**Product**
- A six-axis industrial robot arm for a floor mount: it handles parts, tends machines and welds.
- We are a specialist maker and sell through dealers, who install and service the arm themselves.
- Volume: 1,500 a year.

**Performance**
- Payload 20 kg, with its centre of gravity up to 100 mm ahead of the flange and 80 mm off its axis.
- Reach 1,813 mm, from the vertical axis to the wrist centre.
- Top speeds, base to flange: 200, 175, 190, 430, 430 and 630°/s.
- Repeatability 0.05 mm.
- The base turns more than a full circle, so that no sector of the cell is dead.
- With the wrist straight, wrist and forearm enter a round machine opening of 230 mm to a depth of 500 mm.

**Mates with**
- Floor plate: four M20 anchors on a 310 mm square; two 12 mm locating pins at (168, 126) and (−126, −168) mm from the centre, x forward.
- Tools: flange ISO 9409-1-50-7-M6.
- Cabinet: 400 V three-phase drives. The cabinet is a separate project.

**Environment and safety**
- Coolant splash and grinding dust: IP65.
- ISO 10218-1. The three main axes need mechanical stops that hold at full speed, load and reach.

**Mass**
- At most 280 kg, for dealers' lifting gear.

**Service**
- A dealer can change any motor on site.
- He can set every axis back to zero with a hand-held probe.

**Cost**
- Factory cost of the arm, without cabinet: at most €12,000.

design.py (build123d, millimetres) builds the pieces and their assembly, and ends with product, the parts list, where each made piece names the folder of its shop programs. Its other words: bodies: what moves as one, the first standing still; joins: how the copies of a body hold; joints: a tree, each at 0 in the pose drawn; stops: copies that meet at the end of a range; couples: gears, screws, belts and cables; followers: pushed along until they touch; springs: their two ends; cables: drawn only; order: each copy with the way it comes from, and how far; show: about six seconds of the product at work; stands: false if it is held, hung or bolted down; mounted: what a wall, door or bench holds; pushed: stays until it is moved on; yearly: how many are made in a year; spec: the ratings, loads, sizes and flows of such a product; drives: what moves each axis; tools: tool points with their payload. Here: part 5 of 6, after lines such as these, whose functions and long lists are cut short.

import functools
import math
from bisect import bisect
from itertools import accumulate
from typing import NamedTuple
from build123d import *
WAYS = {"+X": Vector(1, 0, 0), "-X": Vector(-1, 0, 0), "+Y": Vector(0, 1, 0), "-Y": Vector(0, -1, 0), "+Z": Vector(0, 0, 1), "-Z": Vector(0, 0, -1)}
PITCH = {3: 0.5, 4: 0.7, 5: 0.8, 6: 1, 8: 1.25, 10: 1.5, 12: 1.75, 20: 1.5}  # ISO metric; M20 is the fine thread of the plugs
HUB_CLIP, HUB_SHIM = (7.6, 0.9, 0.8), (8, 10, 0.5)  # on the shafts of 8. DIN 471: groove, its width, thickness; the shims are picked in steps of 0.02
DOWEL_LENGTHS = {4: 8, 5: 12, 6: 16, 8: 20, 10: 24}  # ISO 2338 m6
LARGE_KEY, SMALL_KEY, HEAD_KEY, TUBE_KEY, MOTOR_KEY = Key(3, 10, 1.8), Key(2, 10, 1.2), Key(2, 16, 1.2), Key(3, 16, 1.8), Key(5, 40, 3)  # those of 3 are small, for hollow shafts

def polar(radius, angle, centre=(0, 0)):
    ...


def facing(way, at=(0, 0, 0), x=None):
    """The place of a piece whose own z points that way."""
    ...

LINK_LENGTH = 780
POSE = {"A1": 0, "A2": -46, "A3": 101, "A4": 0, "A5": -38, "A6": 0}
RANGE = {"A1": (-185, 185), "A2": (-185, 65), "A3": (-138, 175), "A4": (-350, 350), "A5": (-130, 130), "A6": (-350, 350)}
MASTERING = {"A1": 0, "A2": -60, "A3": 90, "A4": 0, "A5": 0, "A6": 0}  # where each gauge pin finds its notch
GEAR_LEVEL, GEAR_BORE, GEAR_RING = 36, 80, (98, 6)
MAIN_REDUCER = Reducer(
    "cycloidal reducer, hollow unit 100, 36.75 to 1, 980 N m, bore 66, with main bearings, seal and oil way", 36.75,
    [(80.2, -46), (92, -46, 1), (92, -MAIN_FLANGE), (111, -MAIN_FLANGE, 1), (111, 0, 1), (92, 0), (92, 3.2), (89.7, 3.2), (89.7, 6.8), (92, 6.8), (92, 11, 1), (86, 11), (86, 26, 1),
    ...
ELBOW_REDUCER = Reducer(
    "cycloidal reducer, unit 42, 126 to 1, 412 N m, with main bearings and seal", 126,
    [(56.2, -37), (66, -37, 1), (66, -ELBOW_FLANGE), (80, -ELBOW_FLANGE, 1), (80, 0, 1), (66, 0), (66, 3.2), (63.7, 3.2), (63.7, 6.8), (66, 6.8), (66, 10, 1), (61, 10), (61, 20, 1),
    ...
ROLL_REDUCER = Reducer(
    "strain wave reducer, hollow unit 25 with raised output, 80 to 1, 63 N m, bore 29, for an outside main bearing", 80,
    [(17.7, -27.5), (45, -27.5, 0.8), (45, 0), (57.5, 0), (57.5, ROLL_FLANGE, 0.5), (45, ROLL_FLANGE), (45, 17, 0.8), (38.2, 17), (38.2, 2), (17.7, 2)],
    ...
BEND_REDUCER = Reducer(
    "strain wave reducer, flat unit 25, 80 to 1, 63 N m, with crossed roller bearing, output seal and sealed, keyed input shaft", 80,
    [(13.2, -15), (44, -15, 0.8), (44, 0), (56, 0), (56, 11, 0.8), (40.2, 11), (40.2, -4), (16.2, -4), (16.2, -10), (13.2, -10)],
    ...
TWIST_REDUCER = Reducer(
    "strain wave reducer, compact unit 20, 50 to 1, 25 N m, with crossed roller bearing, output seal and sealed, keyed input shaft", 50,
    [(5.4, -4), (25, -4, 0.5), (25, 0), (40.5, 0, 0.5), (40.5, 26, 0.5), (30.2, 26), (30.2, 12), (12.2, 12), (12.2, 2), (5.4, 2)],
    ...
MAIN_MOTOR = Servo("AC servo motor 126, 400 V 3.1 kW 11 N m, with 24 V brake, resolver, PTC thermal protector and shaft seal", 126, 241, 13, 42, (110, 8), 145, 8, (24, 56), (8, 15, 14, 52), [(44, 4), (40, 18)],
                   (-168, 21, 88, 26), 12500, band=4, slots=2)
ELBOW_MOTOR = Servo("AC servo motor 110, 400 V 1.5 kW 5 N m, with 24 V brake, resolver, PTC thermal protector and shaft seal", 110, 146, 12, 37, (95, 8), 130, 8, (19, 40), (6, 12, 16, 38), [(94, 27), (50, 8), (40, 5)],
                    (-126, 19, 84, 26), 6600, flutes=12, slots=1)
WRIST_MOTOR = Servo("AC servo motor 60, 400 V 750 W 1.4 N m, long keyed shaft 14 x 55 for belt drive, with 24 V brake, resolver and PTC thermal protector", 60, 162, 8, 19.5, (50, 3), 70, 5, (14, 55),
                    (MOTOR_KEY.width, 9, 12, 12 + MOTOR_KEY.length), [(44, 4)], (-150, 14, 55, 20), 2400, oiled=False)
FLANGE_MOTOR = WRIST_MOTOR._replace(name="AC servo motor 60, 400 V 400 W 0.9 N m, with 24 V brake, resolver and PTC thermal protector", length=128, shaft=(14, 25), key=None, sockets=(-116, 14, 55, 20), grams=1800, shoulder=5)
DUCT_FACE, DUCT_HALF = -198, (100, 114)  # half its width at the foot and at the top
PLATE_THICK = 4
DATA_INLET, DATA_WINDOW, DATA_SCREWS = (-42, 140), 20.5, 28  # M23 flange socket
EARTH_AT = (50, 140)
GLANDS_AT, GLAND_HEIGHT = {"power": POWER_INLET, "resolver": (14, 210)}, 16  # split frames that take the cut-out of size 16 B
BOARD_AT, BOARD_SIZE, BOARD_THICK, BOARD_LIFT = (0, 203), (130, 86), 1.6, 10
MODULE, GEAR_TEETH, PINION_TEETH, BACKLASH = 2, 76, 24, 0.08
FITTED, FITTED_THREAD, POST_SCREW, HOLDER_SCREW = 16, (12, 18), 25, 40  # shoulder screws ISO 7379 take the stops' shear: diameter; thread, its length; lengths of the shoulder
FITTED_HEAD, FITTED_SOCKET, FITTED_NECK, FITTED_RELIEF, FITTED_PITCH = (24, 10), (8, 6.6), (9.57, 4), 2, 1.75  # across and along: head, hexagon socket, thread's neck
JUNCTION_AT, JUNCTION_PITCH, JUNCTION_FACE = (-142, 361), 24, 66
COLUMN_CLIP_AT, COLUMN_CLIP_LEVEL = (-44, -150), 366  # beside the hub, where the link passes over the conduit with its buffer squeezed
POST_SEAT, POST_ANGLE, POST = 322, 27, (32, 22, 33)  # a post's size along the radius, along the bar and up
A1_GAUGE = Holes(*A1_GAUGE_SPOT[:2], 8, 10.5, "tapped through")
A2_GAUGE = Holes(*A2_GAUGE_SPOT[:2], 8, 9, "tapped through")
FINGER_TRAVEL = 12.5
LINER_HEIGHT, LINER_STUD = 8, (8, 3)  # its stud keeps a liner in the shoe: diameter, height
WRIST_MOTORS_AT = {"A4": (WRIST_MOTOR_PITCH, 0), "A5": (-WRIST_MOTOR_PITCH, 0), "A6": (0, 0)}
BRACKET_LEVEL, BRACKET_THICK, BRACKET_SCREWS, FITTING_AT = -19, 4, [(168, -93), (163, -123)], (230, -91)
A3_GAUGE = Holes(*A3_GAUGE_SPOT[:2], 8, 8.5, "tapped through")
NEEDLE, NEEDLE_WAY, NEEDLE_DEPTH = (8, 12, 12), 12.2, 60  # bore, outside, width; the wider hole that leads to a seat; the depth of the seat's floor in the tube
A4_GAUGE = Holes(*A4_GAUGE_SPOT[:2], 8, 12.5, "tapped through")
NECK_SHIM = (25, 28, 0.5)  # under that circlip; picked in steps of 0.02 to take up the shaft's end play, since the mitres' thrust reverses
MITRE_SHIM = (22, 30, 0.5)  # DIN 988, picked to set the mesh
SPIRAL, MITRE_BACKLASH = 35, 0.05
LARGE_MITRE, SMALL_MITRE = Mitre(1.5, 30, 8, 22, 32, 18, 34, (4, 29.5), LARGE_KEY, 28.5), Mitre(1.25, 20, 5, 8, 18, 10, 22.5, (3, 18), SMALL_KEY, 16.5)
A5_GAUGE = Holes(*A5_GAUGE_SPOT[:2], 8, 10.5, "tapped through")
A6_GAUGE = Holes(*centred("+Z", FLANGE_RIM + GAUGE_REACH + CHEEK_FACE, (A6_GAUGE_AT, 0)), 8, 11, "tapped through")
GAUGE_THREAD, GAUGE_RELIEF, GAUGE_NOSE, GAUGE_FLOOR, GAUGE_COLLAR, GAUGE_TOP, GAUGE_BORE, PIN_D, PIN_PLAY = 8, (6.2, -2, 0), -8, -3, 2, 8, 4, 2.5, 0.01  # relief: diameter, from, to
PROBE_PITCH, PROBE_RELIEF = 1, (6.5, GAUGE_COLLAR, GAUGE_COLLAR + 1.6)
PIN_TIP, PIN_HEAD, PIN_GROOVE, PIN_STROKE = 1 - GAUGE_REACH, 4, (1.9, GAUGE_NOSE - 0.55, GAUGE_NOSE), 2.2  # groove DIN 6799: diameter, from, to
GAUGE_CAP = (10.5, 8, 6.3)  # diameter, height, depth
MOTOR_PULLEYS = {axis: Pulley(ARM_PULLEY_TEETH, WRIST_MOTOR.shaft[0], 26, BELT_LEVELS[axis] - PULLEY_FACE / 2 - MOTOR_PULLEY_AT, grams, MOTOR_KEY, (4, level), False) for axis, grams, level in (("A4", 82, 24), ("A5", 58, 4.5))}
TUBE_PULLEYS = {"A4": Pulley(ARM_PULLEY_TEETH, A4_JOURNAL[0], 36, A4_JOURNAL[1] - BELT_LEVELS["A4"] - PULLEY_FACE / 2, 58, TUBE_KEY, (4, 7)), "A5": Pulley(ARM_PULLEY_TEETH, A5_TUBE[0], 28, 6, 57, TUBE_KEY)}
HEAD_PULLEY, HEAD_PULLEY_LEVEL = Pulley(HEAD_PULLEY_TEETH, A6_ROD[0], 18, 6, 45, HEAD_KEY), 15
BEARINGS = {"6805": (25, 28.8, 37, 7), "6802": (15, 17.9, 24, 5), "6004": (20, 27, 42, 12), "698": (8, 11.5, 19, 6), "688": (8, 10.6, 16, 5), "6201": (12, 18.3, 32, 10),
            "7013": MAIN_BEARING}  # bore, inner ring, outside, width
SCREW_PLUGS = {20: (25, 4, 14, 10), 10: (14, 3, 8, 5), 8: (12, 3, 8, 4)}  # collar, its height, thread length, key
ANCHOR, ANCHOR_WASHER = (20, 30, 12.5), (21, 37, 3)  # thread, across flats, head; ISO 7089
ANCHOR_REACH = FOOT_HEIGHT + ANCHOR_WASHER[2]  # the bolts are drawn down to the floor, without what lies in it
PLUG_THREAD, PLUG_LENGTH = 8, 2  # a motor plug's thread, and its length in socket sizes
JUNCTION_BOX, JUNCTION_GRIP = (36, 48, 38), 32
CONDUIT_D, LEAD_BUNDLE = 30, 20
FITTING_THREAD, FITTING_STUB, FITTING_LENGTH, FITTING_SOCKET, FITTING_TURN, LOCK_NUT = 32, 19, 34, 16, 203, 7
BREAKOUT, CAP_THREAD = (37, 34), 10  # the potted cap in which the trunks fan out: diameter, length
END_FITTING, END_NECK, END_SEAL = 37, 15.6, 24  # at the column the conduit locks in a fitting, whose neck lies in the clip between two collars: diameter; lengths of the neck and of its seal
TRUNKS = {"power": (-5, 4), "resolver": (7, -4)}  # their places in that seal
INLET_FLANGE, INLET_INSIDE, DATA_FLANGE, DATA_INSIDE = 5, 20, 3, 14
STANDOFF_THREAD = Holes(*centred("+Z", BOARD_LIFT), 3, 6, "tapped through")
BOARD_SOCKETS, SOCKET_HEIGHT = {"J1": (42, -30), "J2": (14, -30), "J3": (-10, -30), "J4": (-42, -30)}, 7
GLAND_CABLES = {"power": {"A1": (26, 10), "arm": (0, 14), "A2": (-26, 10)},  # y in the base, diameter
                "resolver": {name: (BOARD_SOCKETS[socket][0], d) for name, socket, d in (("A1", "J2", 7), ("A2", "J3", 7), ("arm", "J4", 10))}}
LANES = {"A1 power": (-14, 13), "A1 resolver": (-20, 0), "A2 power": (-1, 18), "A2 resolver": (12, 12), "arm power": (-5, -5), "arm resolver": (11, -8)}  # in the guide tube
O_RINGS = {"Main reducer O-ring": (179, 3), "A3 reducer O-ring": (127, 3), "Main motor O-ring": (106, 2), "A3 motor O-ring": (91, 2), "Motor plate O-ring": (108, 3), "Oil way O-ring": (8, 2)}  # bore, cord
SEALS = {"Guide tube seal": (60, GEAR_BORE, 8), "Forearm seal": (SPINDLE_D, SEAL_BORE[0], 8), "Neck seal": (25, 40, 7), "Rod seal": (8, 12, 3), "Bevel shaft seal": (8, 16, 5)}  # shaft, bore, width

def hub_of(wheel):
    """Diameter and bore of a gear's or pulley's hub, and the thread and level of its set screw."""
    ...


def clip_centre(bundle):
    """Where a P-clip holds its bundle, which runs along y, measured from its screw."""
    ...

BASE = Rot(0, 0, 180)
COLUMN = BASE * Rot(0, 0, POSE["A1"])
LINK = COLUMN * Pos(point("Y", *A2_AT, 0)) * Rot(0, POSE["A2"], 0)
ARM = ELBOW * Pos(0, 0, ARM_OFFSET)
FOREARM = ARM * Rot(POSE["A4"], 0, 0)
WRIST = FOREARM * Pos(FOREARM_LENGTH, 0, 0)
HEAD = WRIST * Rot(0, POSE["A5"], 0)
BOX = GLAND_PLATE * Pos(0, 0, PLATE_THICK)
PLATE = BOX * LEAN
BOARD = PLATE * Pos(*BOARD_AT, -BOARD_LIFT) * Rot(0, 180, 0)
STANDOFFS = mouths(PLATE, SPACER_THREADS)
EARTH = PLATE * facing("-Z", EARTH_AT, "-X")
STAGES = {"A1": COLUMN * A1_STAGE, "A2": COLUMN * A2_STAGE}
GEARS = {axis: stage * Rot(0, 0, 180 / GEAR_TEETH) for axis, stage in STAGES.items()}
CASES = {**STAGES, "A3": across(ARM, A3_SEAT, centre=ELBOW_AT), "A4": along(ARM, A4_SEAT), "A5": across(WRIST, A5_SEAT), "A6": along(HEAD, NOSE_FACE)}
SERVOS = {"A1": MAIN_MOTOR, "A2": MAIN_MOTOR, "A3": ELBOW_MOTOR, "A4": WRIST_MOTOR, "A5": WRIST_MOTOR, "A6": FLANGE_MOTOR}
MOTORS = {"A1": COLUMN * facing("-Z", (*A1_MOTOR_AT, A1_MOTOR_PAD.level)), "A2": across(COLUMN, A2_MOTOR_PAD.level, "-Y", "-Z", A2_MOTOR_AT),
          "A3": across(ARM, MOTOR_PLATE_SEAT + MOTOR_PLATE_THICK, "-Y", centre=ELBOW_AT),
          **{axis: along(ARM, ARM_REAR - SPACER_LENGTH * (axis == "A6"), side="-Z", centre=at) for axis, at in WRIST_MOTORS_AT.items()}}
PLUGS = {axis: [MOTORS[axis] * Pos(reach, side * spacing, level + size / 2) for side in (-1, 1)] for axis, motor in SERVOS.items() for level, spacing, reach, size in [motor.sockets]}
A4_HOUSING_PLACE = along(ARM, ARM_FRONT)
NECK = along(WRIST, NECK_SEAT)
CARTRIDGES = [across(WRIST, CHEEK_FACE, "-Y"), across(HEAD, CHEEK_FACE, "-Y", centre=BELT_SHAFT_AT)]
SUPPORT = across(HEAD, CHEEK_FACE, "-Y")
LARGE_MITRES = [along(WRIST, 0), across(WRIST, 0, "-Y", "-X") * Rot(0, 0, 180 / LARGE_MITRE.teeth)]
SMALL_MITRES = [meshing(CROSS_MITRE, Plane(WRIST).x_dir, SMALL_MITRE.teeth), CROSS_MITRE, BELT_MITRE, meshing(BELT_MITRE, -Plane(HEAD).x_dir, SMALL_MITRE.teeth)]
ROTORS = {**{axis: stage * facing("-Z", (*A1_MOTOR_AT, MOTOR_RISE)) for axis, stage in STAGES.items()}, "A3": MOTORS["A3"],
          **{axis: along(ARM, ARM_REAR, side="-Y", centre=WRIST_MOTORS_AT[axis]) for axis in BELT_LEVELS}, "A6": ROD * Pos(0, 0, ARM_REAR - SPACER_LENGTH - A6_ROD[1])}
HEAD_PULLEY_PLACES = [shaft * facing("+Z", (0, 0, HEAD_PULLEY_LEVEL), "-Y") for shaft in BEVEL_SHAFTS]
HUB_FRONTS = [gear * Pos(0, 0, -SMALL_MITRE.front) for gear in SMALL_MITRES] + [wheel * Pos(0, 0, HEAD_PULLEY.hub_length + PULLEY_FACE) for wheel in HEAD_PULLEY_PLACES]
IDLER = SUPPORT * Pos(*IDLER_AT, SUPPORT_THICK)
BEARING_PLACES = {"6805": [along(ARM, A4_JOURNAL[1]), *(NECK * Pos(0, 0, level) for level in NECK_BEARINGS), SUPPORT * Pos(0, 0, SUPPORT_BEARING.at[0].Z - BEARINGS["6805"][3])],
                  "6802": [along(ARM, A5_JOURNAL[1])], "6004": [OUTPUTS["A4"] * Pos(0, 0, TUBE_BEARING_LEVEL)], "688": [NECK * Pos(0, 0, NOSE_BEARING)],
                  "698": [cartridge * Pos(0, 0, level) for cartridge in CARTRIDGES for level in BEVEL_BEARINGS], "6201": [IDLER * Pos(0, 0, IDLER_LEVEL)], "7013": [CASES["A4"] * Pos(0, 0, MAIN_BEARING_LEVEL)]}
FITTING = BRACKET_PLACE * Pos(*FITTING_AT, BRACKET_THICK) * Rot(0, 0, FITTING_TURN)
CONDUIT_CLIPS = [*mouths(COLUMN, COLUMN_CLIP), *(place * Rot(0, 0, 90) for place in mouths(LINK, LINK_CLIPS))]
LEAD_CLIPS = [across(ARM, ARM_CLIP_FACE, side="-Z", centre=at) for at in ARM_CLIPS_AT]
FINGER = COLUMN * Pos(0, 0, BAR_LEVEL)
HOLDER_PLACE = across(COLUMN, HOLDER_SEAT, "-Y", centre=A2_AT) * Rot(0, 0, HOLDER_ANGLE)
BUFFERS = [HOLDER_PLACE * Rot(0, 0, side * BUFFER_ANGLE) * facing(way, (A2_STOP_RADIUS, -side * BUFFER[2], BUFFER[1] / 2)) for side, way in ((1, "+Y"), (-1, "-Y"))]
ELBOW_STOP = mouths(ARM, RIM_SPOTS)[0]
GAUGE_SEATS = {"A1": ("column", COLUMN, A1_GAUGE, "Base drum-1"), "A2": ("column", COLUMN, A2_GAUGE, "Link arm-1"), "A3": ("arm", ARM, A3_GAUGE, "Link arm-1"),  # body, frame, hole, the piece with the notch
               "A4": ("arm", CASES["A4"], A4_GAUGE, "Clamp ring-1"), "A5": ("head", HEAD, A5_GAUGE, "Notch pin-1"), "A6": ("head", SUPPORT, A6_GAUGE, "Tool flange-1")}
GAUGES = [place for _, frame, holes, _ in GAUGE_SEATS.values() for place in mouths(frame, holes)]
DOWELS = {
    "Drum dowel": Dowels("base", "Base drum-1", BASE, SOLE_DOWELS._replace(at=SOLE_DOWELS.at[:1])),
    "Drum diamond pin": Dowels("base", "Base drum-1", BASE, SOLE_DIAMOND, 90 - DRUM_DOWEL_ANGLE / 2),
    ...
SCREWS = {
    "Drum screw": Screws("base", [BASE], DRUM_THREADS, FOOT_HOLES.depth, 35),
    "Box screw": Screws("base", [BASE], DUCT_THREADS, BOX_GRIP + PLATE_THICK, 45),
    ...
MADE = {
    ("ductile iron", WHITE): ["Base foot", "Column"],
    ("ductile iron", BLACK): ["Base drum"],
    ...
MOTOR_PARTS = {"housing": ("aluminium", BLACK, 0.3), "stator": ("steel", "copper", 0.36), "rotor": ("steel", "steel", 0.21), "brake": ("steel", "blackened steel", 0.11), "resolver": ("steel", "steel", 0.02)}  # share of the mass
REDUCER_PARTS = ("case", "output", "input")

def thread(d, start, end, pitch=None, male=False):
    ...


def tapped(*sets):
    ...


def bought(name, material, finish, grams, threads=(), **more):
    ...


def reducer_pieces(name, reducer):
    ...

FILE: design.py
def motor_pieces(name, motor):
    level, spacing, reach, size = motor.sockets
    sockets = [thread(size - 3, (reach, y, level + size / 2), (reach, y, level + size / 2 + PLUG_THREAD), 1, True) for y in (spacing, -spacing)]
    return {f"{name} motor {part}": bought(motor.name, material, finish, share * motor.grams, sockets * (part == "housing")) for part, (material, finish, share) in MOTOR_PARTS.items()}


def wheel_pieces(name, screw_name, sold_as, wheel, material, grams):
    hub, bore, d, level = hub_of(wheel)
    ends = (bore / 2, 0, level), (hub / 2 - 0.4, 0, level)
    return {name: bought(sold_as, material, material, grams, [thread(d, *ends)]), screw_name: bought(sold_as, "steel", "blackened steel", 0.003 * d * d * (hub - bore), [thread(d, *ends, male=True)])}


def pulley_pieces(name, pulley):
    return wheel_pieces(name, f"{name} screw", f"timing pulley T5, {pulley.teeth} teeth, 10 mm belt, bore {pulley.bore}, hub {pulley.hub_length:g} long, with {'flanges, ' * pulley.flanged}keyway {pulley.key.width} and set screw", pulley, "aluminium", pulley.grams)


def mitre_pieces(size, gear, grams):
    sold_as = f"matched pair of hardened and ground spiral mitre gears, left and right hand, {SPIRAL} degrees, module {gear.module}, {gear.teeth} teeth, backlash {MITRE_BACKLASH}, bore {gear.bore}, with keyway and set screw"
    return {name: piece for hand in ("left", "right") for name, piece in wheel_pieces(f"{size} {hand} mitre gear", f"{size} mitre screw", sold_as, gear, "steel", grams).items()}


def plug_piece(d, finish, grams):
    return bought(f"screw plug M{d}x{PITCH[d]} with captive NBR seal, hexagon socket {SCREW_PLUGS[d][3]}", "steel", finish, grams, [thread(d, (0, 0, 0), (0, 0, -SCREW_PLUGS[d][2]), male=True)])


PIECES = {name: {"folder": name.lower().replace(" ", "_"), "material": material, "finish": finish} for (material, finish), names in MADE.items() for name in names}
for name, holes in (("Column", (A1_GAUGE, A2_GAUGE)), ("Arm housing", (A3_GAUGE,)), ("Band", (A4_GAUGE,)), ("Swivel frame", (A5_GAUGE,)), ("Support plate", (A6_GAUGE,))):
    PIECES[name]["threads"] = tapped(*holes)
PIECES["Gauge cartridge"]["threads"] = [thread(GAUGE_THREAD, (0, 0, GAUGE_RELIEF[1]), (0, 0, GAUGE_NOSE), male=True), thread(GAUGE_THREAD, (0, 0, PROBE_RELIEF[2]), (0, 0, GAUGE_TOP), PROBE_PITCH, True)]
PIECES |= {
    **reducer_pieces("Main", MAIN_REDUCER), **reducer_pieces("A3", ELBOW_REDUCER), **reducer_pieces("A4", ROLL_REDUCER), **reducer_pieces("A5", BEND_REDUCER), **reducer_pieces("A6", TWIST_REDUCER),
    **motor_pieces("Main", MAIN_MOTOR), **motor_pieces("A3", ELBOW_MOTOR), **motor_pieces("Wrist", WRIST_MOTOR), **motor_pieces("A6", FLANGE_MOTOR),
    **pulley_pieces("A4 motor pulley", MOTOR_PULLEYS["A4"]), **pulley_pieces("A5 motor pulley", MOTOR_PULLEYS["A5"]), **pulley_pieces("Head pulley", HEAD_PULLEY),
    **pulley_pieces("A4 tube pulley", TUBE_PULLEYS["A4"]), **pulley_pieces("A5 tube pulley", TUBE_PULLEYS["A5"]), **mitre_pieces("Large", LARGE_MITRE, 88), **mitre_pieces("Small", SMALL_MITRE, 25),
    **{name: {"bought": f"{row.standard} M{row.holes.d}x{row.length}", "finish": "blackened steel"} for name, row in SCREWS.items()},  # grade 10.9 or better
    **{name: bought(f"shoulder screw {FITTED} x {shoulder}, M{FITTED_THREAD[0]}, ISO 7379, 12.9", "steel", "blackened steel", 50 + 1.6 * shoulder, [thread(FITTED_THREAD[0], (0, 0, -FITTED_NECK[1]), (0, 0, -FITTED_THREAD[1]), male=True)])
       for name, shoulder in (("Stop bar screw", POST_SCREW), ("A2 stop screw", HOLDER_SCREW))},
    **{name: {"bought": f"ISO2338 {d}x{length}"} if row.diamond is None else bought(f"shouldered diamond locating pin {d} x {length}, shank p6, hardened and ground", "steel", "steel", 0.005 * d * d * length)
       for name, row in DOWELS.items() for d in [row.holes.d] for length in [DOWEL_LENGTHS[d]]},
    **{name: {"bought": "ORING {}x{}".format(*size)} for name, size in O_RINGS.items()},
    **{name: bought("rotary shaft seal {} x {} x {}, type A, nbr".format(*size), "rubber", "black rubber", (size[1] ** 2 - size[0] ** 2) * size[2] / 600) for name, size in SEALS.items()},
    **{f"Bearing {number} {part} ring": {"bought": f"BEARING {number}"} for number in BEARINGS if number != "7013" for part in ("inner", "outer")},
    **{f"Bearing 7013 {part} ring": bought("crossed roller bearing 70 x 100 x 13, split outer ring, 27.7 kN", "bearing steel", "steel", grams) for part, grams in (("inner", 150), ("outer", 200))},
    **{f"{name} motor plug": bought(f"keyed circular plug M{size - 3}, IP67, 630 V {amps} A", "zinc", finish, grams, [thread(size - 3, (0, 0, 0), (0, 0, PLUG_THREAD), 1)])
       for name, size, amps, finish, grams in (("Large", MAIN_MOTOR.sockets[3], 30, "nickel steel", 110), ("Small", WRIST_MOTOR.sockets[3], 14, "#d9d5c0 paint", 55))},
    "Arm belt": bought("timing belt T5, 10 wide, endless, 270 long, 54 teeth", "rubber", "black rubber", 6.5, flexible=True),
    "Head belt": bought("timing belt T5, 10 wide, endless, 280 long, 56 teeth", "rubber", "black rubber", 6.7, flexible=True),
    "Tube grommet": bought("slit rubber cable grommet for a 52 mm bore, 20 high, six cables, nbr", "rubber", "black rubber", 40),
    "Gauge cap": bought("threaded protective cap M8x1, slotted", "PA6", "white plastic", 0.4, [thread(GAUGE_THREAD, (0, 0, 0), (0, 0, GAUGE_CAP[2]), PROBE_PITCH)]),
    "Sealing cap": bought("sealing end cap 80 x 8, nbr", "rubber", "black rubber", 35),
    "Circlip": bought("shaft circlip DIN 471 25 x 1.2, groove 23.9 x 1.3", "spring steel", "blackened spring steel", 1.8),
    "Anchor bolt": bought(f"hexagon head floor anchor M{ANCHOR[0]}, drawn down to the floor", "steel", "zinc steel", 200),
    "Anchor washer": {"bought": f"ISO7089 M{ANCHOR[0]}"}, "A2 output washer": {"bought": "ISO7089 M12"}, "A3 output washer": {"bought": "ISO7089 M10"},
    "Earth nut": {"bought": "ISO4032 M6"}, "Motor washer": {"bought": "ISO7089 M4"}, "Gauge clip": {"bought": f"DIN6799 {PIN_GROOVE[0]}"},
    **{name: bought("parallel key DIN6885 A {0} x {0} x {1}, steel C45".format(*key), "steel C45", "steel", 0.0075 * key.width ** 2 * key.length)
       for name, key in (("Mitre key", LARGE_KEY), ("Small mitre key", SMALL_KEY), ("Head pulley key", HEAD_KEY), ("Tube key", TUBE_KEY))},
    "Mitre shim": bought("shim ring {} x {} x {}, steel, DIN 988".format(*MITRE_SHIM), "steel", "steel", 1.3), "Hub shim": bought("precision shim ring {} x {} x {}, steel".format(*HUB_SHIM), "steel", "steel", 0.1),
    "Neck shim": bought("precision shim ring {} x {} x {}, steel".format(*NECK_SHIM), "steel", "steel", 0.5),
    "Hub circlip": bought("shaft circlip DIN 471 8 x 0.8, groove 7.6 x 0.9", "spring steel", "blackened spring steel", 0.2),
    "Needle bearing": bought("drawn cup needle roller bearing HK0812-2RS, {} x {} x {}, sealed and greased for life".format(*NEEDLE), "bearing steel", "steel", 3.3),
    "Oil plug": plug_piece(20, "blackened steel", 42), "Large supply plug": plug_piece(20, "#d9d5c0 paint", 42), "Small supply plug": plug_piece(10, "#d9d5c0 paint", 7), "Grease plug": plug_piece(8, "zinc steel", 5),
    "A1 drain plug": plug_piece(10, "blackened steel", 7), "A3 oil plug": plug_piece(10, "zinc steel", 7), "Wrist oil plug": plug_piece(8, "zinc steel", 5),
    "Standoff": bought("male-female hexagon standoff M3 x 10 + 4, 5.5 across flats, brass", "brass", "brass", 2, [thread(3, (0, 0, 0), (0, 0, -PLATE_THICK), male=True), *tapped(STANDOFF_THREAD)]),
    "Conduit clip": bought(f"cushioned steel conduit clamp {CONDUIT_D}, long foot, M6", "zinc steel", "zinc steel", 21),
    "Lead clip": bought(f"cushioned steel conduit clamp {LEAD_BUNDLE}, long foot, M6", "zinc steel", "zinc steel", 15),
    "Junction box": bought("cable junction box IP65, 630 V 30 A, 4 glands", "PA6", "black plastic", 120),
    "Conduit fitting": bought("straight conduit fitting M32x1.5, long thread, IP66", "PA6", "black plastic", 40, [thread(FITTING_THREAD, (0, 0, 0), (0, 0, -FITTING_STUB), 1.5, True)]),
    "Lock nut": bought("gland lock nut M32x1.5", "PA6", "black plastic", 5, [thread(FITTING_THREAD, (0, 0, 0), (0, 0, LOCK_NUT), 1.5)]),
    "Breakout cap": bought("potted cable breakout M32x1.5, IP67, 630 V, with strain relief for eight leads", "PA6", "black plastic", 35, [thread(FITTING_THREAD, (0, 0, 0), (0, 0, CAP_THREAD), 1.5)]),
    "Conduit end fitting": bought(f"end fitting for corrugated conduit {CONDUIT_D}, with locking socket, clamp neck and NBR seal for two cables, IP66", "PA6", "black plastic", 26),
    **{f"{kind.capitalize()} cable gland": bought("split cable gland frame size 16 B, IP65, with clamping grommets for {}, {} and {} mm".format(*(d for _, d in cables.values())), "PA6", "black plastic", 75)
       for kind, cables in GLAND_CABLES.items()},
    "Power inlet": bought("modular rectangular bulkhead connector size 16 B, 6 pins of 40 A and 16 of 16 A, 400 V, IP65", "aluminium", "grey paint", 270),
    "Data inlet": bought("circular flange socket M23, 17 pins, IP67", "brass", "nickel steel", 50),
    "Earth lock washer": bought("toothed lock washer DIN 6798 A 6.4", "spring steel", "zinc steel", 0.3),
    "Earth terminal": bought("ring terminal M6, 4 mm2", "copper", "tin", 2),
}


def place_of(frame, *at):
    return [round(v, 4) for v in (frame * Pos(*at)).position] if at else [round(v, 4) for v in frame.position]


def heading(frame, way="+Z"):
    return [round(v, 6) for v in (frame * Pos(WAYS[way])).position - frame.position]


def scaled(frame, way, length):
    return [round(v * length, 4) for v in heading(frame, way)]


def copies(name, *numbers):
    return [f"{name}-{n}" for n in numbers or range(1, len((SCREWS | DOWELS)[name].places) + 1)]


def motor(name, n=1, parts=tuple(MOTOR_PARTS)):
    return [f"{name} motor {part}-{n}" for part in parts]


def motor_frame(name, n=1):
    return motor(name, n, [part for part in MOTOR_PARTS if part != "rotor"])


def reducer(name, n=1):
    return [f"{name} reducer {part}-{n}" for part in REDUCER_PARTS]


def bearing(number, n=1):
    return [f"Bearing {number} {part} ring-{n}" for part in ("inner", "outer")]


def mitre(size, n):
    """The gears of a size are counted along the drive: left hand, right hand."""
    return [f"{size} {'left' if n % 2 else 'right'} mitre gear-{(n + 1) // 2}", f"{size} mitre screw-{n}"]


def clipped(n):
    return [f"Hub shim-{n}", f"Hub circlip-{n}"]


def small_mitre(n):
    return [f"Hub shim-{len(HUB_FRONTS) + n}", f"Small mitre key-{n}", *mitre("Small", n), *clipped(n)]


def mitre_pair(size, n=1):
    return [f"{size} {hand} mitre gear-{n}" for hand in ("left", "right")]


def pulley(name, n=1):
    return [f"{name} pulley-{n}", f"{name} pulley screw-{n}"]


def under(joint):
    """The washers under a joint's screws."""
    return [name.replace("screw", "washer") for name in copies(f"{joint} screw")]


BODIES = {
    "base": ["Base foot-1", "Base drum-1", "Main reducer output-1"],
    "column": ["Column-1", "Guide tube-1", "Tube grommet-1", *copies("Stop post", 1, 2), "Stop bar-1", *copies("Main reducer case", 1, 2), *copies("Main reducer O-ring", 1, 2),
               *motor_frame("Main", 1), *motor_frame("Main", 2), *copies("Main motor O-ring", 1, 2), *copies("Large motor plug", 1, 2, 3, 4), *copies("Oil plug", 1, 2, 3), "Stop holder-1",
               *copies("Stop buffer", 1, 2), "Junction box-1", "Conduit clip-1", "Conduit end fitting-1"],
    "stop finger": ["Stop finger-1", *copies("Stop liner", 1, 2), "Stop boot-1"],
    "A1 gear": ["Main reducer input-1", "Centre gear-1", "Guide tube seal-1"],
    "A1 rotor": ["Main motor rotor-1", "Motor pinion-1"],
    "A2 gear": ["Main reducer input-2", "Centre gear-2", "Sealing cap-1"],
    "A2 rotor": ["Main motor rotor-2", "Motor pinion-2"],
    "link": ["Link arm-1", "Main reducer output-2", "A3 reducer output-1", "Oil way O-ring-2", "Shoulder cover-1", "Elbow cover-1", *copies("Conduit clip", 2, 3, 4), *under("A2 output"), *under("A3 output")],
    "arm": ["Arm housing-1", "A3 reducer case-1", "A3 reducer O-ring-1", "Motor plate-1", "Motor plate O-ring-1", *motor_frame("A3"), "A3 motor O-ring-1", *copies("Large motor plug", 5, 6),
            "Elbow stop sleeve-1", "Elbow stop buffer-1", *copies("A3 oil plug", 1, 2), *copies("Motor washer", *range(1, 9)), "Large supply plug-1", *copies("Small supply plug", 1, 2, 3),
            "Conduit bracket-1", "Conduit fitting-1", "Lock nut-1", "Breakout cap-1", *copies("Lead clip", 1, 2), "Belt lid-1", *motor_frame("Wrist", 1), *motor_frame("Wrist", 2),
            *motor_frame("A6"), *copies("Small motor plug", *range(1, 7)), "Motor spacer-1", *copies("Arm belt", 1, 2), "Bearing 6805 outer ring-1", "Bearing 6802 outer ring-1",
            "A4 housing-1", "Grease plug-1", "A4 reducer case-1", "Band-1", "Bearing 7013 outer ring-1", "Bearing retainer-1", "Forearm seal-1"],
    "A3 rotor": ["A3 motor rotor-1", "A3 reducer input-1"],
    "A4 rotor": ["Wrist motor rotor-1", *pulley("A4 motor")],
    "A4 shaft": ["A4 tube-1", *pulley("A4 tube"), "Tube key-2", "A4 flange-1", "A4 reducer input-1", "Bearing 6805 inner ring-1"],
    "A5 rotor": ["Wrist motor rotor-2", *pulley("A5 motor")],
    "forearm": ["Forearm-1", "A4 reducer output-1", "Clamp ring-1", "A4 spindle-1", "Bearing 7013 inner ring-1", "Bearing 6004 outer ring-1", "Wrist body-1", "Neck cartridge-1", "Neck seal-1",
                *copies("Bearing 6805 outer ring", 2, 3), "A5 reducer case-1", "Notch pin-1", *copies("Wrist oil plug", 1, 2), "Bevel cartridge-1", "Bevel shaft seal-1", *copies("Bearing 698 outer ring", 1, 2),
                "Bearing 6805 inner ring-4"],
    "A5 shaft": ["A5 shaft-1", "A5 tube-1", "A5 front tube-1", *pulley("A5 tube"), "Tube key-1", *mitre("Large", 1), "Mitre key-1", "Mitre shim-1", "Neck shim-1", "Circlip-1", "Rod seal-1", *copies("Bearing 6805 inner ring", 2, 3), "Bearing 6802 inner ring-1",
                 "Bearing 6004 inner ring-1", "Bearing 688 outer ring-1", *copies("Needle bearing", 1, 2)],
    "A5 input": ["A5 reducer input-1", *mitre("Large", 2), "Mitre key-2", "Mitre shim-2"],
    "A6 rod": ["A6 rod-1", "A6 motor rotor-1", "Coupling-1", "Rod collar-1", *small_mitre(1), "Bearing 688 inner ring-1"],
    "cross shaft": ["Bevel shaft-1", *small_mitre(2), *pulley("Head", 1), "Head pulley key-1", *clipped(5), *copies("Bearing 698 inner ring", 1, 2)],
    "head": ["Swivel frame-1", "A5 reducer output-1", "Support plate-1", "Bearing 6805 outer ring-4", "Bevel cartridge-2", "Bevel shaft seal-2", *copies("Bearing 698 outer ring", 3, 4), "Head belt-1",
             "Idler eccentric-1", "Bearing 6201 inner ring-1", "Belt cover-1", "Gauge plate-1", *copies("Wrist oil plug", 3, 4), "A6 reducer case-1"],
    "idler": ["Bearing 6201 outer ring-1"],
    "belt shaft": ["Bevel shaft-2", *small_mitre(3), *pulley("Head", 2), "Head pulley key-2", *clipped(6), *copies("Bearing 698 inner ring", 3, 4)],
    "A6 input": ["A6 reducer input-1", *small_mitre(4)],
    "flange": ["Tool flange-1", "A6 reducer output-1"],
}
for name, row in (SCREWS | DOWELS).items():
    BODIES[row.body] += copies(name)
for n, (axis, seat) in enumerate(GAUGE_SEATS.items(), 1):
    BODIES[seat[0]] += [f"Gauge cartridge-{n}", f"Gauge spring-{n}", f"Gauge cap-{n}"]
    BODIES[f"{axis} gauge"] = [f"Gauge pin-{n}", f"Gauge clip-{n}"]


def hinge(on, moves, frame, way="+Z", **more):
    return {"name": moves, "type": "hinge", "on": on, "moves": moves, "at": place_of(frame), "axis": heading(frame, way), **more}


def main_axis(name, on, moves, frame):
    return hinge(on, moves, frame, name=name, range=[end - POSE[name] for end in RANGE[name]])


JOINTS = [
    main_axis("A1", "base", "column", CASES["A1"]), main_axis("A2", "column", "link", CASES["A2"]), main_axis("A3", "link", "arm", CASES["A3"]),
    main_axis("A4", "arm", "forearm", CASES["A4"]), main_axis("A5", "forearm", "head", CASES["A5"]), main_axis("A6", "head", "flange", CASES["A6"]),
    hinge("column", "stop finger", FINGER, range=[-FINGER_TRAVEL, FINGER_TRAVEL]),
    *(hinge("column", f"{axis} gear", GEARS[axis] * Pos(0, 0, GEAR_LEVEL)) for axis in STAGES), *(hinge("column", f"{axis} rotor", ROTORS[axis], "-Z") for axis in STAGES),
    *(hinge("arm", f"{axis} rotor", ROTORS[axis]) for axis in ("A3", "A4", "A5")), hinge("arm", "A4 shaft", CASES["A4"]),
    hinge("forearm", "A5 shaft", NECK), hinge("forearm", "A5 input", CASES["A5"], "-Z"), hinge("forearm", "A6 rod", BEARING_PLACES["688"][0]), hinge("forearm", "cross shaft", CARTRIDGES[0], "-Z"),
    hinge("head", "belt shaft", CARTRIDGES[1], "-Z"), hinge("head", "idler", BEARING_PLACES["6201"][0], "-Z"), hinge("head", "A6 input", CASES["A6"], "-Z"),
    *(hinge(seat[0], f"{axis} gauge", place, "-Z", type="slide", range=[0, PIN_STROKE], after={axis: MASTERING[axis] - POSE[axis]}) for (axis, seat), place in zip(GAUGE_SEATS.items(), GAUGES)),
]
STOPS = [{"joint": "stop finger", "at": side * FINGER_TRAVEL, "between": ["Stop finger-1", f"Stop post-{n}"]} for n, side in ((1, 1), (2, -1))]
SPRINGS = []
for n, ((axis, (host, _, _, notched)), place) in enumerate(zip(GAUGE_SEATS.items(), GAUGES), 1):
    STOPS += [{"joint": f"{axis} gauge", "at": 0, "between": [f"Gauge clip-{n}", f"Gauge cartridge-{n}"]}, {"joint": f"{axis} gauge", "at": PIN_STROKE, "between": [f"Gauge pin-{n}", notched]}]
    SPRINGS.append({"copy": f"Gauge spring-{n}", "from": [host, place_of(place, 0, 0, GAUGE_FLOOR)], "to": [f"{axis} gauge", place_of(place, 0, 0, PIN_HEAD)]})


def geared(follows, drive, ratio, *between, **more):
    return {"follows": follows, "drive": drive, "ratio": ratio, "between": list(between), **more}


def reduced(follows, axis, way, unit, name, n=1):
    return geared(follows, axis, way * unit.ratio, f"{name} reducer input-{n}", f"{name} reducer output-{n}", unit=True)


def belted(follows, drive, belt, *between):
    return {"follows": follows, "drive": drive, "between": list(between), "belt": belt}

# Each couple follows one joint. In truth the A5 motor also turns once for each turn of A4, and the A6 motor once for each turn of A4 or A5; the controller allows for it
COUPLES = [
    reduced("A1 gear", "A1", -1, MAIN_REDUCER, "Main", 1), geared("A1 rotor", "A1 gear", -GEAR_TEETH / PINION_TEETH, "Motor pinion-1", "Centre gear-1"),
    reduced("A2 gear", "A2", 1, MAIN_REDUCER, "Main", 2), geared("A2 rotor", "A2 gear", -GEAR_TEETH / PINION_TEETH, "Motor pinion-2", "Centre gear-2"),
    reduced("A3 rotor", "A3", -1, ELBOW_REDUCER, "A3"),
    reduced("A4 shaft", "A4", -1, ROLL_REDUCER, "A4"), belted("A4 rotor", "A4 shaft", "Arm belt-1", "A4 motor pulley-1", "A4 tube pulley-1"),
    reduced("A5 input", "A5", 1, BEND_REDUCER, "A5"), geared("A5 shaft", "A5 input", -1, *mitre_pair("Large")), belted("A5 rotor", "A5 shaft", "Arm belt-2", "A5 motor pulley-1", "A5 tube pulley-1"),
    reduced("A6 input", "A6", 1, TWIST_REDUCER, "A6"), geared("belt shaft", "A6 input", -1, *mitre_pair("Small", 2)), belted("cross shaft", "belt shaft", "Head belt-1", *copies("Head pulley", 1, 2)),
    geared("A6 rod", "cross shaft", -1, *mitre_pair("Small", 1)), belted("idler", "belt shaft", "Head belt-1", "Bearing 6201 outer ring-1", "Head pulley-2"),
]


def drive(axis, name, n, rated, peak, speed, **more):
    return {"joint": axis, "by": motor(name, n, ("stator", "rotor")), "rated": rated, "peak": peak, "speed": speed, "brake": True, **more}


DRIVES = [drive("A1", "Main", 1, 900, 2400, 200), drive("A2", "Main", 2, 980, 2450, 175), drive("A3", "A3", 1, 410, 1030, 190), drive("A4", "Wrist", 1, 63, 137, 430),
          drive("A5", "Wrist", 2, 63, 137, 430, **{"with": "A4"}), drive("A6", "A6", 1, 25, 56, 630, **{"with": "A4"})]  # A6 turns with A5 too

# All ball bearings are sealed, and each is pushed home by the ring that is tight.
PRESSED = [("Guide tube-1", "Column-1"), ("Tube grommet-1", "Guide tube-1"), ("Guide tube seal-1", "Centre gear-1"), ("Sealing cap-1", "Centre gear-2"), ("Forearm seal-1", "Bearing retainer-1"),
           ("Neck seal-1", "Neck cartridge-1"), ("Rod seal-1", "A5 shaft-1"), ("A4 flange-1", "A4 tube-1"), ("Notch pin-1", "Wrist body-1"), ("Elbow stop buffer-1", "Elbow stop sleeve-1"),
           ("Bearing 6805 outer ring-2", "Neck cartridge-1"), ("Bearing 6805 outer ring-3", "Neck cartridge-1"), ("Bearing 6805 outer ring-4", "Support plate-1"), ("Bearing 6805 inner ring-2", "A5 shaft-1"),
           ("Bearing 6805 inner ring-1", "A4 tube-1"), ("Bearing 6802 inner ring-1", "A5 tube-1"), ("A5 tube-1", "A5 front tube-1"), ("A5 shaft-1", "A5 front tube-1"), ("Needle bearing-1", "A5 tube-1"), ("Needle bearing-2", "A5 shaft-1"),
           ("Bearing 6201 inner ring-1", "Idler eccentric-1"), *((f"Bearing 698 outer ring-{n}", f"Bevel cartridge-{(n + 1) // 2}") for n in range(1, 5)),
           *((f"Bevel shaft seal-{n}", f"Bevel cartridge-{n}") for n in (1, 2)), *((pin, row.host) for name, row in DOWELS.items() for pin in copies(name))]
# Rings that no second shoulder holds, and the rod's collar, are set in retaining compound; the boot and the A2 buffers are glued.
BONDED = [("Bearing 6004 inner ring-1", "A5 front tube-1"), ("Bearing 688 outer ring-1", "A5 shaft-1"), ("Rod collar-1", "A6 rod-1"), ("Stop boot-1", "Stop finger-1"),
          *((f"Bearing 698 inner ring-{n}", f"Bevel shaft-{(n + 1) // 2}") for n in range(1, 5)), *((buffer, "Stop holder-1") for buffer in copies("Stop buffer", 1, 2))]
SNAPPED = [("Circlip-1", "A5 shaft-1"), *((f"Gauge clip-{n}", f"Gauge pin-{n}") for n in range(1, 7)),
           *((f"Hub circlip-{n}", shaft) for n, shaft in enumerate(("A6 rod-1", "Bevel shaft-1", "Bevel shaft-2", "A6 reducer input-1", "Bevel shaft-1", "Bevel shaft-2"), 1))]


# ---------------------------------------------------------------- order of assembly


def start(*names):
    return {"put": list(names)}


def put(frame, way, travel, *names):
    return {"put": list(names), "from": heading(frame, way), "travel": travel}


def tighten(name):
    return put(SCREWS[name].places[0], "+Z", SCREWS[name].length + 2, *copies(name))


def tighten_in_pockets(name, frame):
    """The screws of a flange, a quarter at a time: each comes in sideways and then forward."""
    names, count = copies(name), len(SCREWS[name].places) // 4
    return [{"put": names[k * count:(k + 1) * count], "path": [scaled(frame, "-X", SCREWS[name].length + 1), scaled(frame * Rot(45 + 90 * k, 0, 0), "+Y", 40)]} for k in range(4)]


def built(name, steps, frame, way, travel):
    """A group that is built aside, and the step that fits it."""
    return [{"group": name, "steps": steps}, put(frame, way, travel, f"@{name}")]


def plug_in(axis):
    first = 2 * ((int(axis[1]) - 1) % 3) + 1
    if axis in WRIST_MOTORS_AT:
        return {"put": copies("Small motor plug", first, first + 1), "path": [scaled(ARM, "+X", PLUG_THREAD + 2), scaled(ARM, "-Z", 30), scaled(ARM, "-X", 80)]}
    return put(MOTORS[axis], "+Z", PLUG_THREAD + 4, *copies("Large motor plug", first, first + 1))


def pin(name):
    return put(DOWELS[name].places[0], "+Z", DOWEL_LENGTHS[DOWELS[name].holes.d], *copies(name))


def gauge(n):
    place = GAUGES[n - 1]
    steps = [start(f"Gauge cartridge-{n}"), put(place, "+Z", 12, f"Gauge spring-{n}"), put(place, "+Z", 16, f"Gauge pin-{n}"), put(place, "-X", 6, f"Gauge clip-{n}")]
    return [*built(f"gauge {n}", steps, place, "+Z", 14), put(place, "+Z", 14, f"Gauge cap-{n}")]


def keyed(n):
    place = LARGE_MITRES[n - 1]
    return [put(place, "+Z", 15, f"Mitre shim-{n}"), put(place, "+Y", 5, f"Mitre key-{n}"), put(place, "+Z", 20, *mitre("Large", n))]


def clip_on(n):
    return [put(HUB_FRONTS[n - 1], "+Z", 5, name) for name in clipped(n)]


def keyed_and_clipped(n):
    place, (shim, key, *_) = SMALL_MITRES[n - 1], small_mitre(n)
    return [put(place, "+Z", 20, shim), put(place, "+Y", 5, key), put(place, "+Z", 20, *mitre("Small", n)), *clip_on(n)]


def main_drive(axis, n, seal):
    stage = STAGES[axis]
    gearing = [start(*reducer("Main", n)), put(stage, "+Z", 50, f"Main reducer O-ring-{n}"), put(stage, "+Z", 30, f"Centre gear-{n}"), tighten(f"{axis} gear screw"), put(stage, "+Z", 20, seal)]
    servo = [start(*motor("Main", n)), put(stage, "-Z", 70, f"Main motor O-ring-{n}"), put(stage, "-Z", 60, f"Motor pinion-{n}"), tighten(f"{axis} pinion screw")]
    return [*built(f"{axis} reducer", gearing, stage, "-Z", 170), tighten(f"{axis} case screw"), *built(f"{axis} motor", servo, stage, "+Z", 80), tighten(f"{axis} motor screw"), plug_in(axis)]


def bevel_cartridge(n):
    place = CARTRIDGES[n - 1]
    return built(f"cartridge {n}", [start(f"Bevel cartridge-{n}"), put(place, "-Z", 10, *bearing("698", 2 * n - 1)), put(place, "+Z", 15, f"Bevel shaft seal-{n}"), put(place, "+Z", 10, *bearing("698", 2 * n)),
                                    put(place, "+Z", 60, f"Bevel shaft-{n}"), *keyed_and_clipped(n + 1)], place, "+Z", 50)


def wrist_motor(axis, n):
    slipped = [{"put": copies("Motor washer", *(4 * (n - 1) + k for k in pair)), "path": [scaled(ARM, "-X", 2), scaled(ARM, side, 12), scaled(ARM, "-X", 200)]} for side, pair in (("+Y", (1, 4)), ("-Y", (2, 3)))]
    return [*built(f"{axis} motor", [start(*motor("Wrist", n)), put(ARM, "+X", 50, *pulley(f"{axis} motor"))], ARM, "-X", 70), *slipped, tighten(f"{axis} motor screw")]


STOP = [start("Stop finger-1"), put(FINGER, "-Z", 25, "Stop boot-1"), *({"put": [f"Stop liner-{n}"], "path": [scaled(FINGER, way, LINER_STUD[1] + 0.5), scaled(FINGER, "+Y", 85)]} for n, way in ((1, "+Z"), (2, "-Z"))),
        put(FINGER, "+Z", 30, "Stop bar-1") | {"turn": {"at": place_of(FINGER), "axis": heading(FINGER), "angle": 2 * POST_ANGLE}}, put(FINGER, "-Z", 25, *copies("Stop post", 1, 2))]
HOLDER_STEPS = [start("Stop holder-1"), *(put(place, "+Z", 10, f"Stop buffer-{n}") for n, place in enumerate(BUFFERS, 1))]
COLUMN_STEPS = [
    start("Column-1"), put(COLUMN, "-Z", 170, "Guide tube-1"), put(COLUMN, "-Z", 145, "Tube grommet-1"), *main_drive("A1", 1, "Guide tube seal-1"), *main_drive("A2", 2, "Sealing cap-1"),
    *built("trailing stop", STOP, COLUMN, "+X", 80), tighten("Stop bar screw"), put(COLUMN, "+Y", 20, *copies("Oil plug", 1, 2)), put(COLUMN, "-Y", 20, "Oil plug-3"),
    *built("A2 stop", HOLDER_STEPS, HOLDER_PLACE, "+Z", 70), tighten("A2 stop screw"), *gauge(1), *gauge(2), put(COLUMN, "+Y", 20, "Junction box-1"),
    tighten("Junction box screw"), *built("conduit end", [start("Conduit end fitting-1"), {"put": ["Conduit clip-1"], "in_place": "opened"}], COLUMN, "+Z", 20), tighten("Column clip screw")]
BASE_STEPS = [
    *COLUMN_STEPS, *built("drum", [start("Base drum-1"), pin("A1 dowel"), put(BASE, "+Z", 40, "Oil way O-ring-1"), put(BASE, "-Y", 15, "A1 drain plug-1"), pin("Drum dowel"), pin("Drum diamond pin")], BASE, "-Z", 90),
    tighten("A1 output screw"), put(BASE, "-Z", 20, "Base foot-1"), tighten("Drum screw"), put(BASE, "-X", 100, "Stop block-1"), tighten("Stop block screw"), tighten("Duct blanking screw"), tighten("Drum blanking screw")]
ARM_STEPS = [
    start("Arm housing-1"), *built("A3 reducer", [start(*reducer("A3")), put(ARM, "+Y", 40, "A3 reducer O-ring-1")], ARM, "-Y", 80), tighten("A3 case screw"),
    *built("motor plate", [start("Motor plate-1"), put(ARM, "-Y", 10, "Motor plate O-ring-1")], ARM, "+Y", 120), tighten("Motor plate screw"), put(ARM, "-X", 12, *copies("A3 oil plug", 1, 2)), *gauge(3),
    *built("A3 motor", [start(*motor("A3")), put(ARM, "-Y", 50, "A3 motor O-ring-1")], ARM, "+Y", 150), tighten("A3 motor screw"), plug_in("A3"),
    put(ARM, "+Y", 20, "Large supply plug-1", *copies("Small supply plug", 1, 2, 3)), *built("A3 stop", [start("Elbow stop sleeve-1"), put(ELBOW_STOP, "+Z", 30, "Elbow stop buffer-1")], ELBOW_STOP, "+Z", 50), tighten("A3 stop screw"),
    tighten("Arm blanking screw"), put(ARM, "-Y", 20, "Conduit bracket-1"), tighten("Bracket screw"), put(ARM, "-Y", 25, "Conduit fitting-1"), put(ARM, "+Y", 20, "Lock nut-1"), put(ARM, "+Y", 12, "Breakout cap-1"),
    put(ARM, "+Y", 45, *copies("Lead clip", 1, 2)), tighten("Arm clip screw")]
A4_TUBE_STEPS = [start("A4 tube-1"), put(ARM, "+X", 25, "A4 flange-1"), put(ARM, "-X", 40, *bearing("6805", 1)), put(ARM, "+Y", 5, "Tube key-2")]
A4_DRIVE = [start(*reducer("A4")), *built("A4 tube", A4_TUBE_STEPS, ARM, "-X", 20),
            *({"put": [name], "path": [scaled(ARM, "-X", 10), scaled(CASES["A4"] * Rot(0, 0, 60 * k), "+X", 20)]} for k, name in enumerate(copies("A4 input screw")))]
A4_STEPS = [
    start("A4 housing-1"), pin("A4 housing dowel"), *built("A4 drive", A4_DRIVE, ARM, "+X", 430), *built("clamp ring", [start("Clamp ring-1"), pin("Spindle dowel")], ARM, "+X", 30),
    put(ARM, "+X", 50, "Band-1"), tighten("A4 case screw"), put(ARM, "+X", 40, *bearing("7013")), *built("retainer", [start("Bearing retainer-1"), put(ARM, "+X", 12, "Forearm seal-1")], ARM, "+X", 25), tighten("Retainer screw"),
    *built("spindle", [start("A4 spindle-1"), pin("Forearm dowel")], ARM, "+X", 45), tighten("A4 output screw"), *gauge(4), put(A4_HOUSING_PLACE, "-Y", 12, "Grease plug-1")]
A5_SHAFT_STEPS = [
    start("A5 shaft-1"), put(NECK, "-Z", 45, "Needle bearing-2"), put(NECK, "-Z", 30, "A5 front tube-1"), *built("A5 tube", [start("A5 tube-1"), put(NECK, "+Z", 65, "Needle bearing-1")], NECK, "-Z", 30),
    put(NECK, "+Z", 25, "Rod seal-1")]
NECK_STEPS = [
    start("Neck cartridge-1"), put(NECK, "-Z", 25, *bearing("6805", 2)), put(NECK, "+Z", 10, *bearing("6805", 3)), *built("A5 shaft", A5_SHAFT_STEPS, NECK, "+Z", 880), put(NECK, "-Z", 800, "Neck shim-1"), put(NECK, "-Z", 800, "Circlip-1"),
    put(NECK, "-Z", 800, "Neck seal-1"), put(NECK, "-Z", 510, *bearing("6004")), *keyed(1), put(NECK, "-Z", 920, "A6 rod-1"), put(NECK, "+Z", 40, "Rod collar-1"), put(NECK, "+Z", 25, *bearing("688")), *keyed_and_clipped(1)]
# The belts are endless, and are looped over their pulleys slack. The idler tensions that of the head, the sliding motors those of the arm.
HEAD_BELT_STEPS = [start(*pulley("Head", 1)), put(SUPPORT, "+Z", 30, *pulley("Head", 2)), {"put": ["Head belt-1"], "in_place": "wound"}]
WRIST_STEPS = [
    start("Wrist body-1"), pin("Wrist dowel"), put(WRIST, "+Y", 12, "Notch pin-1"), put(WRIST, "+X", 15, *copies("Wrist oil plug", 1, 2)), *built("neck", NECK_STEPS, NECK, "-Z", 160), tighten("Neck screw"),
    *built("A5 reducer", [start(*reducer("A5")), *keyed(2)], WRIST, "+Y", 50), tighten("A5 case screw"), *bevel_cartridge(1), tighten("Cross cartridge screw"),
    *built("frame", [start("Swivel frame-1"), pin("A5 dowel"), put(HEAD, "-Z", 15, "Wrist oil plug-4")], HEAD, "+Y", 120), tighten("A5 output screw"),
    *built("A6 reducer", [start(*reducer("A6")), *keyed_and_clipped(4)], HEAD, "+X", 30), tighten("A6 case screw"),
    *built("tool flange", [start("Tool flange-1"), pin("Flange dowel")], HEAD, "+X", 20), tighten("Tool flange screw"), *bevel_cartridge(2), tighten("Head cartridge screw"),
    *built("support", [start("Support plate-1"), put(SUPPORT, "-Z", 20, *bearing("6805", 4))], SUPPORT, "+Z", 45), tighten("Support screw"),
    *(put(wheel, "+Y", 5, f"Head pulley key-{n}") for n, wheel in enumerate(HEAD_PULLEY_PLACES, 1)), *built("head belt", HEAD_BELT_STEPS, SUPPORT, "+Z", 30), *clip_on(5), *clip_on(6),
    *built("idler", [start("Idler eccentric-1"), put(IDLER, "+Z", 15, *bearing("6201"))], IDLER, "+Z", 25), tighten("Idler screw"), put(SUPPORT, "+Z", 30, "Belt cover-1"), tighten("Belt cover screw"),
    put(HEAD, "+Y", 20, "Gauge plate-1"), tighten("Gauge plate screw"), put(HEAD, "+Y", 20, "Wrist oil plug-3"), *gauge(5), *gauge(6)]
PLATE_STEPS = [
    start("Connector plate-1"), put(PLATE, "+Z", 30, "Power inlet-1", "Data inlet-1"), tighten("Power inlet screw"), tighten("Data inlet screw"), put(PLATE, "+Z", 12, *copies("Small supply plug", 4, 5)), put(PLATE, "-Z", 10, "Earth terminal-1"),
    put(PLATE, "-Z", 10, "Earth lock washer-1"), tighten("Earth screw"), put(PLATE, "+Z", 10, "Earth nut-1"),
    put(PLATE, "-Z", 10, *copies("Standoff", *range(1, len(STANDOFFS) + 1))), put(PLATE, "-Z", 10, "Resolver board-1"), tighten("Board screw")]
GLAND_STEPS = [start("Gland plate-1"), put(BOX, "-Z", 10, "Power cable gland-1", "Resolver cable gland-1"), tighten("Gland screw")]
# The arm's belts are laid in through the lid while the A4 tube's end is free. The wrist's shafts, the A5 pulley and the motors' pulleys then go through their loops.
# The harness is no step of its own: it is drawn in with its grommet and glands, and plugged in with the connector plate held off on its service loops
ORDER = [
    {"group": "base", "steps": BASE_STEPS}, start("@base"), put(BASE, "+Z", 10, *copies("Anchor washer", 1, 2, 3, 4)), put(BASE, "+Z", ANCHOR_REACH + 5, *copies("Anchor bolt", 1, 2, 3, 4)),
    *built("link", [start("Link arm-1"), pin("A2 dowel"), pin("A3 dowel"), put(LINK, "+Y", 10, "Oil way O-ring-2")], LINK, "-Y", 60), put(LINK, "-Y", 70, *under("A2 output")), tighten("A2 output screw"),
    *built("arm", ARM_STEPS, LINK, "+Y", 40), put(LINK, "-Y", 65, *under("A3 output")), tighten("A3 output screw"),
    put(LINK, "-Y", 20, "Shoulder cover-1", "Elbow cover-1", *copies("Conduit clip", 2, 3, 4)), tighten("Shoulder cover screw"), tighten("Elbow cover screw"), tighten("Link clip screw"),
    *built("A4 unit", A4_STEPS, ARM, "+X", 340), *tighten_in_pockets("A4 housing screw", ARM), put(ARM, "-X", 70, *pulley("A4 tube")),
    {"put": copies("Arm belt", 1, 2), "in_place": "wound"}, put(ARM, "+X", 40, "Forearm-1"), tighten("Forearm screw"), *built("wrist", WRIST_STEPS, ARM, "+X", 790), *tighten_in_pockets("Wrist screw", FOREARM),
    {"put": ["Tube key-1"], "path": [scaled(ARM, "+Y", 5), scaled(ARM, "-X", 60)]}, put(ARM, "-X", 60, *pulley("A5 tube")), put(ARM, "-X", 25, *bearing("6802")), *wrist_motor("A4", 1), *wrist_motor("A5", 2), put(ARM, "-X", 200, "Motor spacer-1"),
    *built("A6 motor", [start(*motor("A6")), put(ARM, "+X", 25, "Coupling-1"), tighten("Coupling screw")], ARM, "-X", 200), tighten("A6 motor screw"), plug_in("A4"), plug_in("A5"), plug_in("A6"),
    put(ARM, "+Z", 10, "Belt lid-1"), tighten("Lid screw"),
    *built("gland plate", GLAND_STEPS, BOX, "+Z", 40), put(BOX, "+Z", 20, "Connection box-1"), tighten("Box screw"), *built("connector plate", PLATE_STEPS, PLATE, "+Z", 40), tighten("Plate screw")]


# ---------------------------------------------------------------- harness

FRAMES = {"base": BASE, "column": COLUMN, "link": LINK, "arm": ARM}
BEND = 3.4  # radius of a cable's bends, in diameters


def via(body, *points, frame=None):
    return [(body, Vector(place_of(frame or FRAMES[body], *at))) for at in points]


def cable(d, stations, finish="black rubber", hangs=False):
    """A cable along straight runs between its stations, with the corners rounded. hangs: from one link to the next it runs free, in one bow."""
    runs = [(b[1] - a[1]).normalized() for a, b in zip(stations, stations[1:])]
    through = [(*stations[0], runs[0])]
    for (before, _), (body, corner), (after, _), into, out in zip(stations, stations[1:], stations[2:], runs, runs[1:]):
        back = BEND * d * math.tan(math.radians(into.get_angle(out)) / 2)
        ends = [(body, corner + way * side * back, way) for other, way, side in ((before, into, -1), (after, out, 1)) if other == body or not hangs]
        through += ends if back > 1 else [(body, corner, out)]
    through.append((*stations[-1], runs[-1]))
    return {"d": d, "finish": finish, "through": [[body, [round(v, 2) for v in at], [round(v, 3) for v in way]] for body, at, way in through]}


def to_plug(axis, n, run):
    """The last two stations of a cable that ends in a motor's plug."""
    end = PLUG_LENGTH * SERVOS[axis].sockets[3]
    return via("column" if axis in STAGES else "arm", (0, 0, end + run), (0, 0, end), frame=PLUGS[axis][n])


def from_base(kind, name):
    """From its gland, round a loop that gives A1 its slack, and up a lane of the guide tube."""
    y, z = GLAND_CABLES[kind][name][0], GLANDS_AT[kind][1]
    lane, (level, radius, angles) = LANES[f"{name} {kind}"], LOOPS[f"{name} {kind}"]
    return via("base", (DUCT_FACE, y, z), (-145, y, z), *((*polar(radius, angle), level) for angle in angles), (*lane, level)) + via("column", (*lane, 330))


def service_loop(kind, name):
    """A cable's cores without their jacket, from the power inlet or the board round a loop in the box to the gland."""
    x, y, (d, bends) = -GLAND_CABLES[kind][name][0], GLANDS_AT[kind][1], SERVICE_LOOPS[f"{name} {kind}"]
    plug = PLATE * facing("-Z", (x, y + 8, PLATE_THICK - INLET_INSIDE)) if kind == "power" else BOARD * Pos(-x, BOARD_SOCKETS["J1"][1], BOARD_THICK + SOCKET_HEIGHT)
    return cable(d, via("base", (0, 0, 0), (0, 0, BEND * d + 1.5), frame=plug) + via("base", *((*at, 11) for at in bends), (x, y, BEND * d - 2), (x, y, -PLATE_THICK), frame=BOX))


def in_clip(body, place, bundle, *steps, offset=(0, 0)):
    centre = clip_centre(bundle)
    return via(body, *((centre.X + offset[0], y, centre.Z + offset[1]) for y in steps), frame=place)


def from_fitting(lane, rise):
    return via("arm", (*lane, -BRACKET_THICK - LOCK_NUT - BREAKOUT[1]), (*lane, -rise), frame=FITTING)


def wrist_lead(axis, n, k):
    """The kth of the six leads, from the breakout cap through the clips to a plug."""
    lane, plug = polar(6.4, 60 * k), (ARM.inverse() * PLUGS[axis][n]).position
    side = in_clip("arm", LEAD_CLIPS[0], LEAD_BUNDLE, -40, 0, offset=lane) + in_clip("arm", LEAD_CLIPS[1], LEAD_BUNDLE, 0, offset=lane)
    level, turn = (ARM.inverse() * Pos(side[-1][1])).position, -74 - 6 * k
    crossing = via("arm", (-30, level.Y, level.Z), (turn + 10, plug.Y, plug.Z - 10)) if plug.Y > 40 else via("arm", (turn + 8, level.Y, level.Z), (turn - 8, plug.Y, plug.Z))
    return from_fitting((lane[0] + 4, lane[1]), 78) + side + crossing + to_plug(axis, n, 4)[1:]


LOOPS = {"A1 power": (125, 140, (120, 50)), "A2 power": (135, 110, (-120, -50, 20)), "arm power": (95, 125, (120, 50, -10)),  # in the drum: level, radius, corners
         "A1 resolver": (195, 110, (140, 50, -20, -90)), "A2 resolver": (175, 125, (120, 50)), "arm resolver": (160, 125, (-120, -50))}
SERVICE_LOOPS = {"A1 power": (5, [(-82, 112), (-64, 64), (-24, 60)]), "A2 power": (5, [(82, 112), (64, 64), (24, 60)]), "arm power": (5, [(-26, 152), (36, 160), (42, 118)]),  # in the box: size, corners
                 "A1 resolver": (3, [(-76, 205), (-56, 250), (-14, 248)]), "A2 resolver": (3, [(30, 192), (30, 253), (-2, 253)]), "arm resolver": (4, [(84, 184), (76, 238), (42, 250)])}
# The conduit crosses the link's plane in the wedge that the link never sweeps
CONDUIT_BOW = -410  # its two free loops are long enough to keep a radius of three diameters at the ends of A2 and A3
CONDUIT = (in_clip("column", CONDUIT_CLIPS[0], CONDUIT_D, -END_SEAL / 2, -40, CONDUIT_BOW - COLUMN_CLIP_AT[1]) + via("link", (0, CONDUIT_BOW, 0))
           + in_clip("link", CONDUIT_CLIPS[1], CONDUIT_D, 80, 0) + in_clip("link", CONDUIT_CLIPS[3], CONDUIT_D, 0, -70) + via("link", (LINK_LENGTH - 15, CONDUIT_BOW, 0)) + via("arm", (232, CONDUIT_BOW, -70))
           + via("arm", (0, 0, FITTING_LENGTH + 8), (0, 0, FITTING_LENGTH - FITTING_SOCKET), frame=FITTING))
JUNCTION_FRONT = JUNCTION_AT[0] + JUNCTION_BOX[0] / 2

# Rails, all from the cabinet:
#   X30 (power inlet): six inverter outputs of 400 V, peak 24 A (A1, A2), 12 A (A3), 6 A (A4 to A6); brake supply 24 V 6 A; the loop of the six thermal protectors; earth, to the plate's stud
#     and by each power cable to its motor, and so to the link that carries it. The cabinet holds the fuses and limits the currents.
#   X31 (data inlet): 24 V 0.5 A and the data link, to J1 of the resolver board, which makes 5 V and 3.3 V and excites the resolvers.
#     The board has a fuse of its own; its lamp is for service, with the plate off.
# Loads: the A1 motor and brake, and its resolver (J2), by two cables up the guide tube; those of A2 (J3) likewise, by the junction box;
#   A3 to A6 (J4) by a power and a resolver trunk, which run on in the conduit and fan out in the potted cap under the arm, one pair of leads for each motor.
# The stop buttons and contactors sit in the cabinet and its pendant: they cut the inverters and the brake supply, and the brakes close by their springs.
CABLES = [
    cable(10, from_base("power", "A1") + via("column", (*LANES["A1 power"], 420)) + to_plug("A1", 0, 20)),
    cable(7, from_base("resolver", "A1") + via("column", (*LANES["A1 resolver"], 446)) + to_plug("A1", 1, 12)),
    cable(10, from_base("power", "A2") + via("column", (*LANES["A2 power"], 418), (-22, 88, 412), (-90, 78, 374), (JUNCTION_FRONT, 78, 372))),
    cable(7, from_base("resolver", "A2") + via("column", (*LANES["A2 resolver"], 408), (-4, 112, 402), (-88, 86, 356), (JUNCTION_FRONT, 78, 350))),
    cable(10, via("column", (JUNCTION_FRONT, 95, 348), (-100, 95, 348), (-10, 128, 362)) + to_plug("A2", 0, 46)),
    cable(7, via("column", (JUNCTION_FRONT, 95, 364), (-100, 95, 366), (-10, 122, 386)) + to_plug("A2", 1, 30)),
    *(cable(GLAND_CABLES[kind]["arm"][1], from_base(kind, "arm") + via("column", (*LANES[f"arm {kind}"], level), over_hub)
            + in_clip("column", CONDUIT_CLIPS[0], CONDUIT_D, END_SEAL / 2 + 14, -END_SEAL / 2, offset=TRUNKS[kind]))
      for kind, level, over_hub in (("power", 415, (-20, -82, 408)), ("resolver", 408, (-4, -90, 401)))),
    cable(CONDUIT_D, CONDUIT, hangs=True),
    cable(8, from_fitting((-7, 5), 78) + to_plug("A3", 0, 34)),
    cable(6, from_fitting((-7, -5), 70) + to_plug("A3", 1, 24)),
    *(service_loop(kind, name) for kind, cables in GLAND_CABLES.items() for name in cables),
    *(cable(6 - n, wrist_lead(axis, n, 2 * k + n)) for k, axis in enumerate(WRIST_MOTORS_AT) for n in (0, 1)),
    cable(4, via("base", *((*DATA_INLET, z) for z in (PLATE_THICK - DATA_INSIDE, -33)), frame=PLATE) + via("base", *((*BOARD_SOCKETS["J1"], z) for z in (33 - BOARD_LIFT, BOARD_THICK + SOCKET_HEIGHT)), frame=BOARD)),
    cable(3, via("base", (-13, 114, PLATE_THICK - INLET_INSIDE), (-13, 114, -30), (0, EARTH_AT[1], -30), frame=PLATE) + via("base", (36, 0, 3.2), (20, 0, 3.2), frame=EARTH), "#9ac21e plastic"),
]
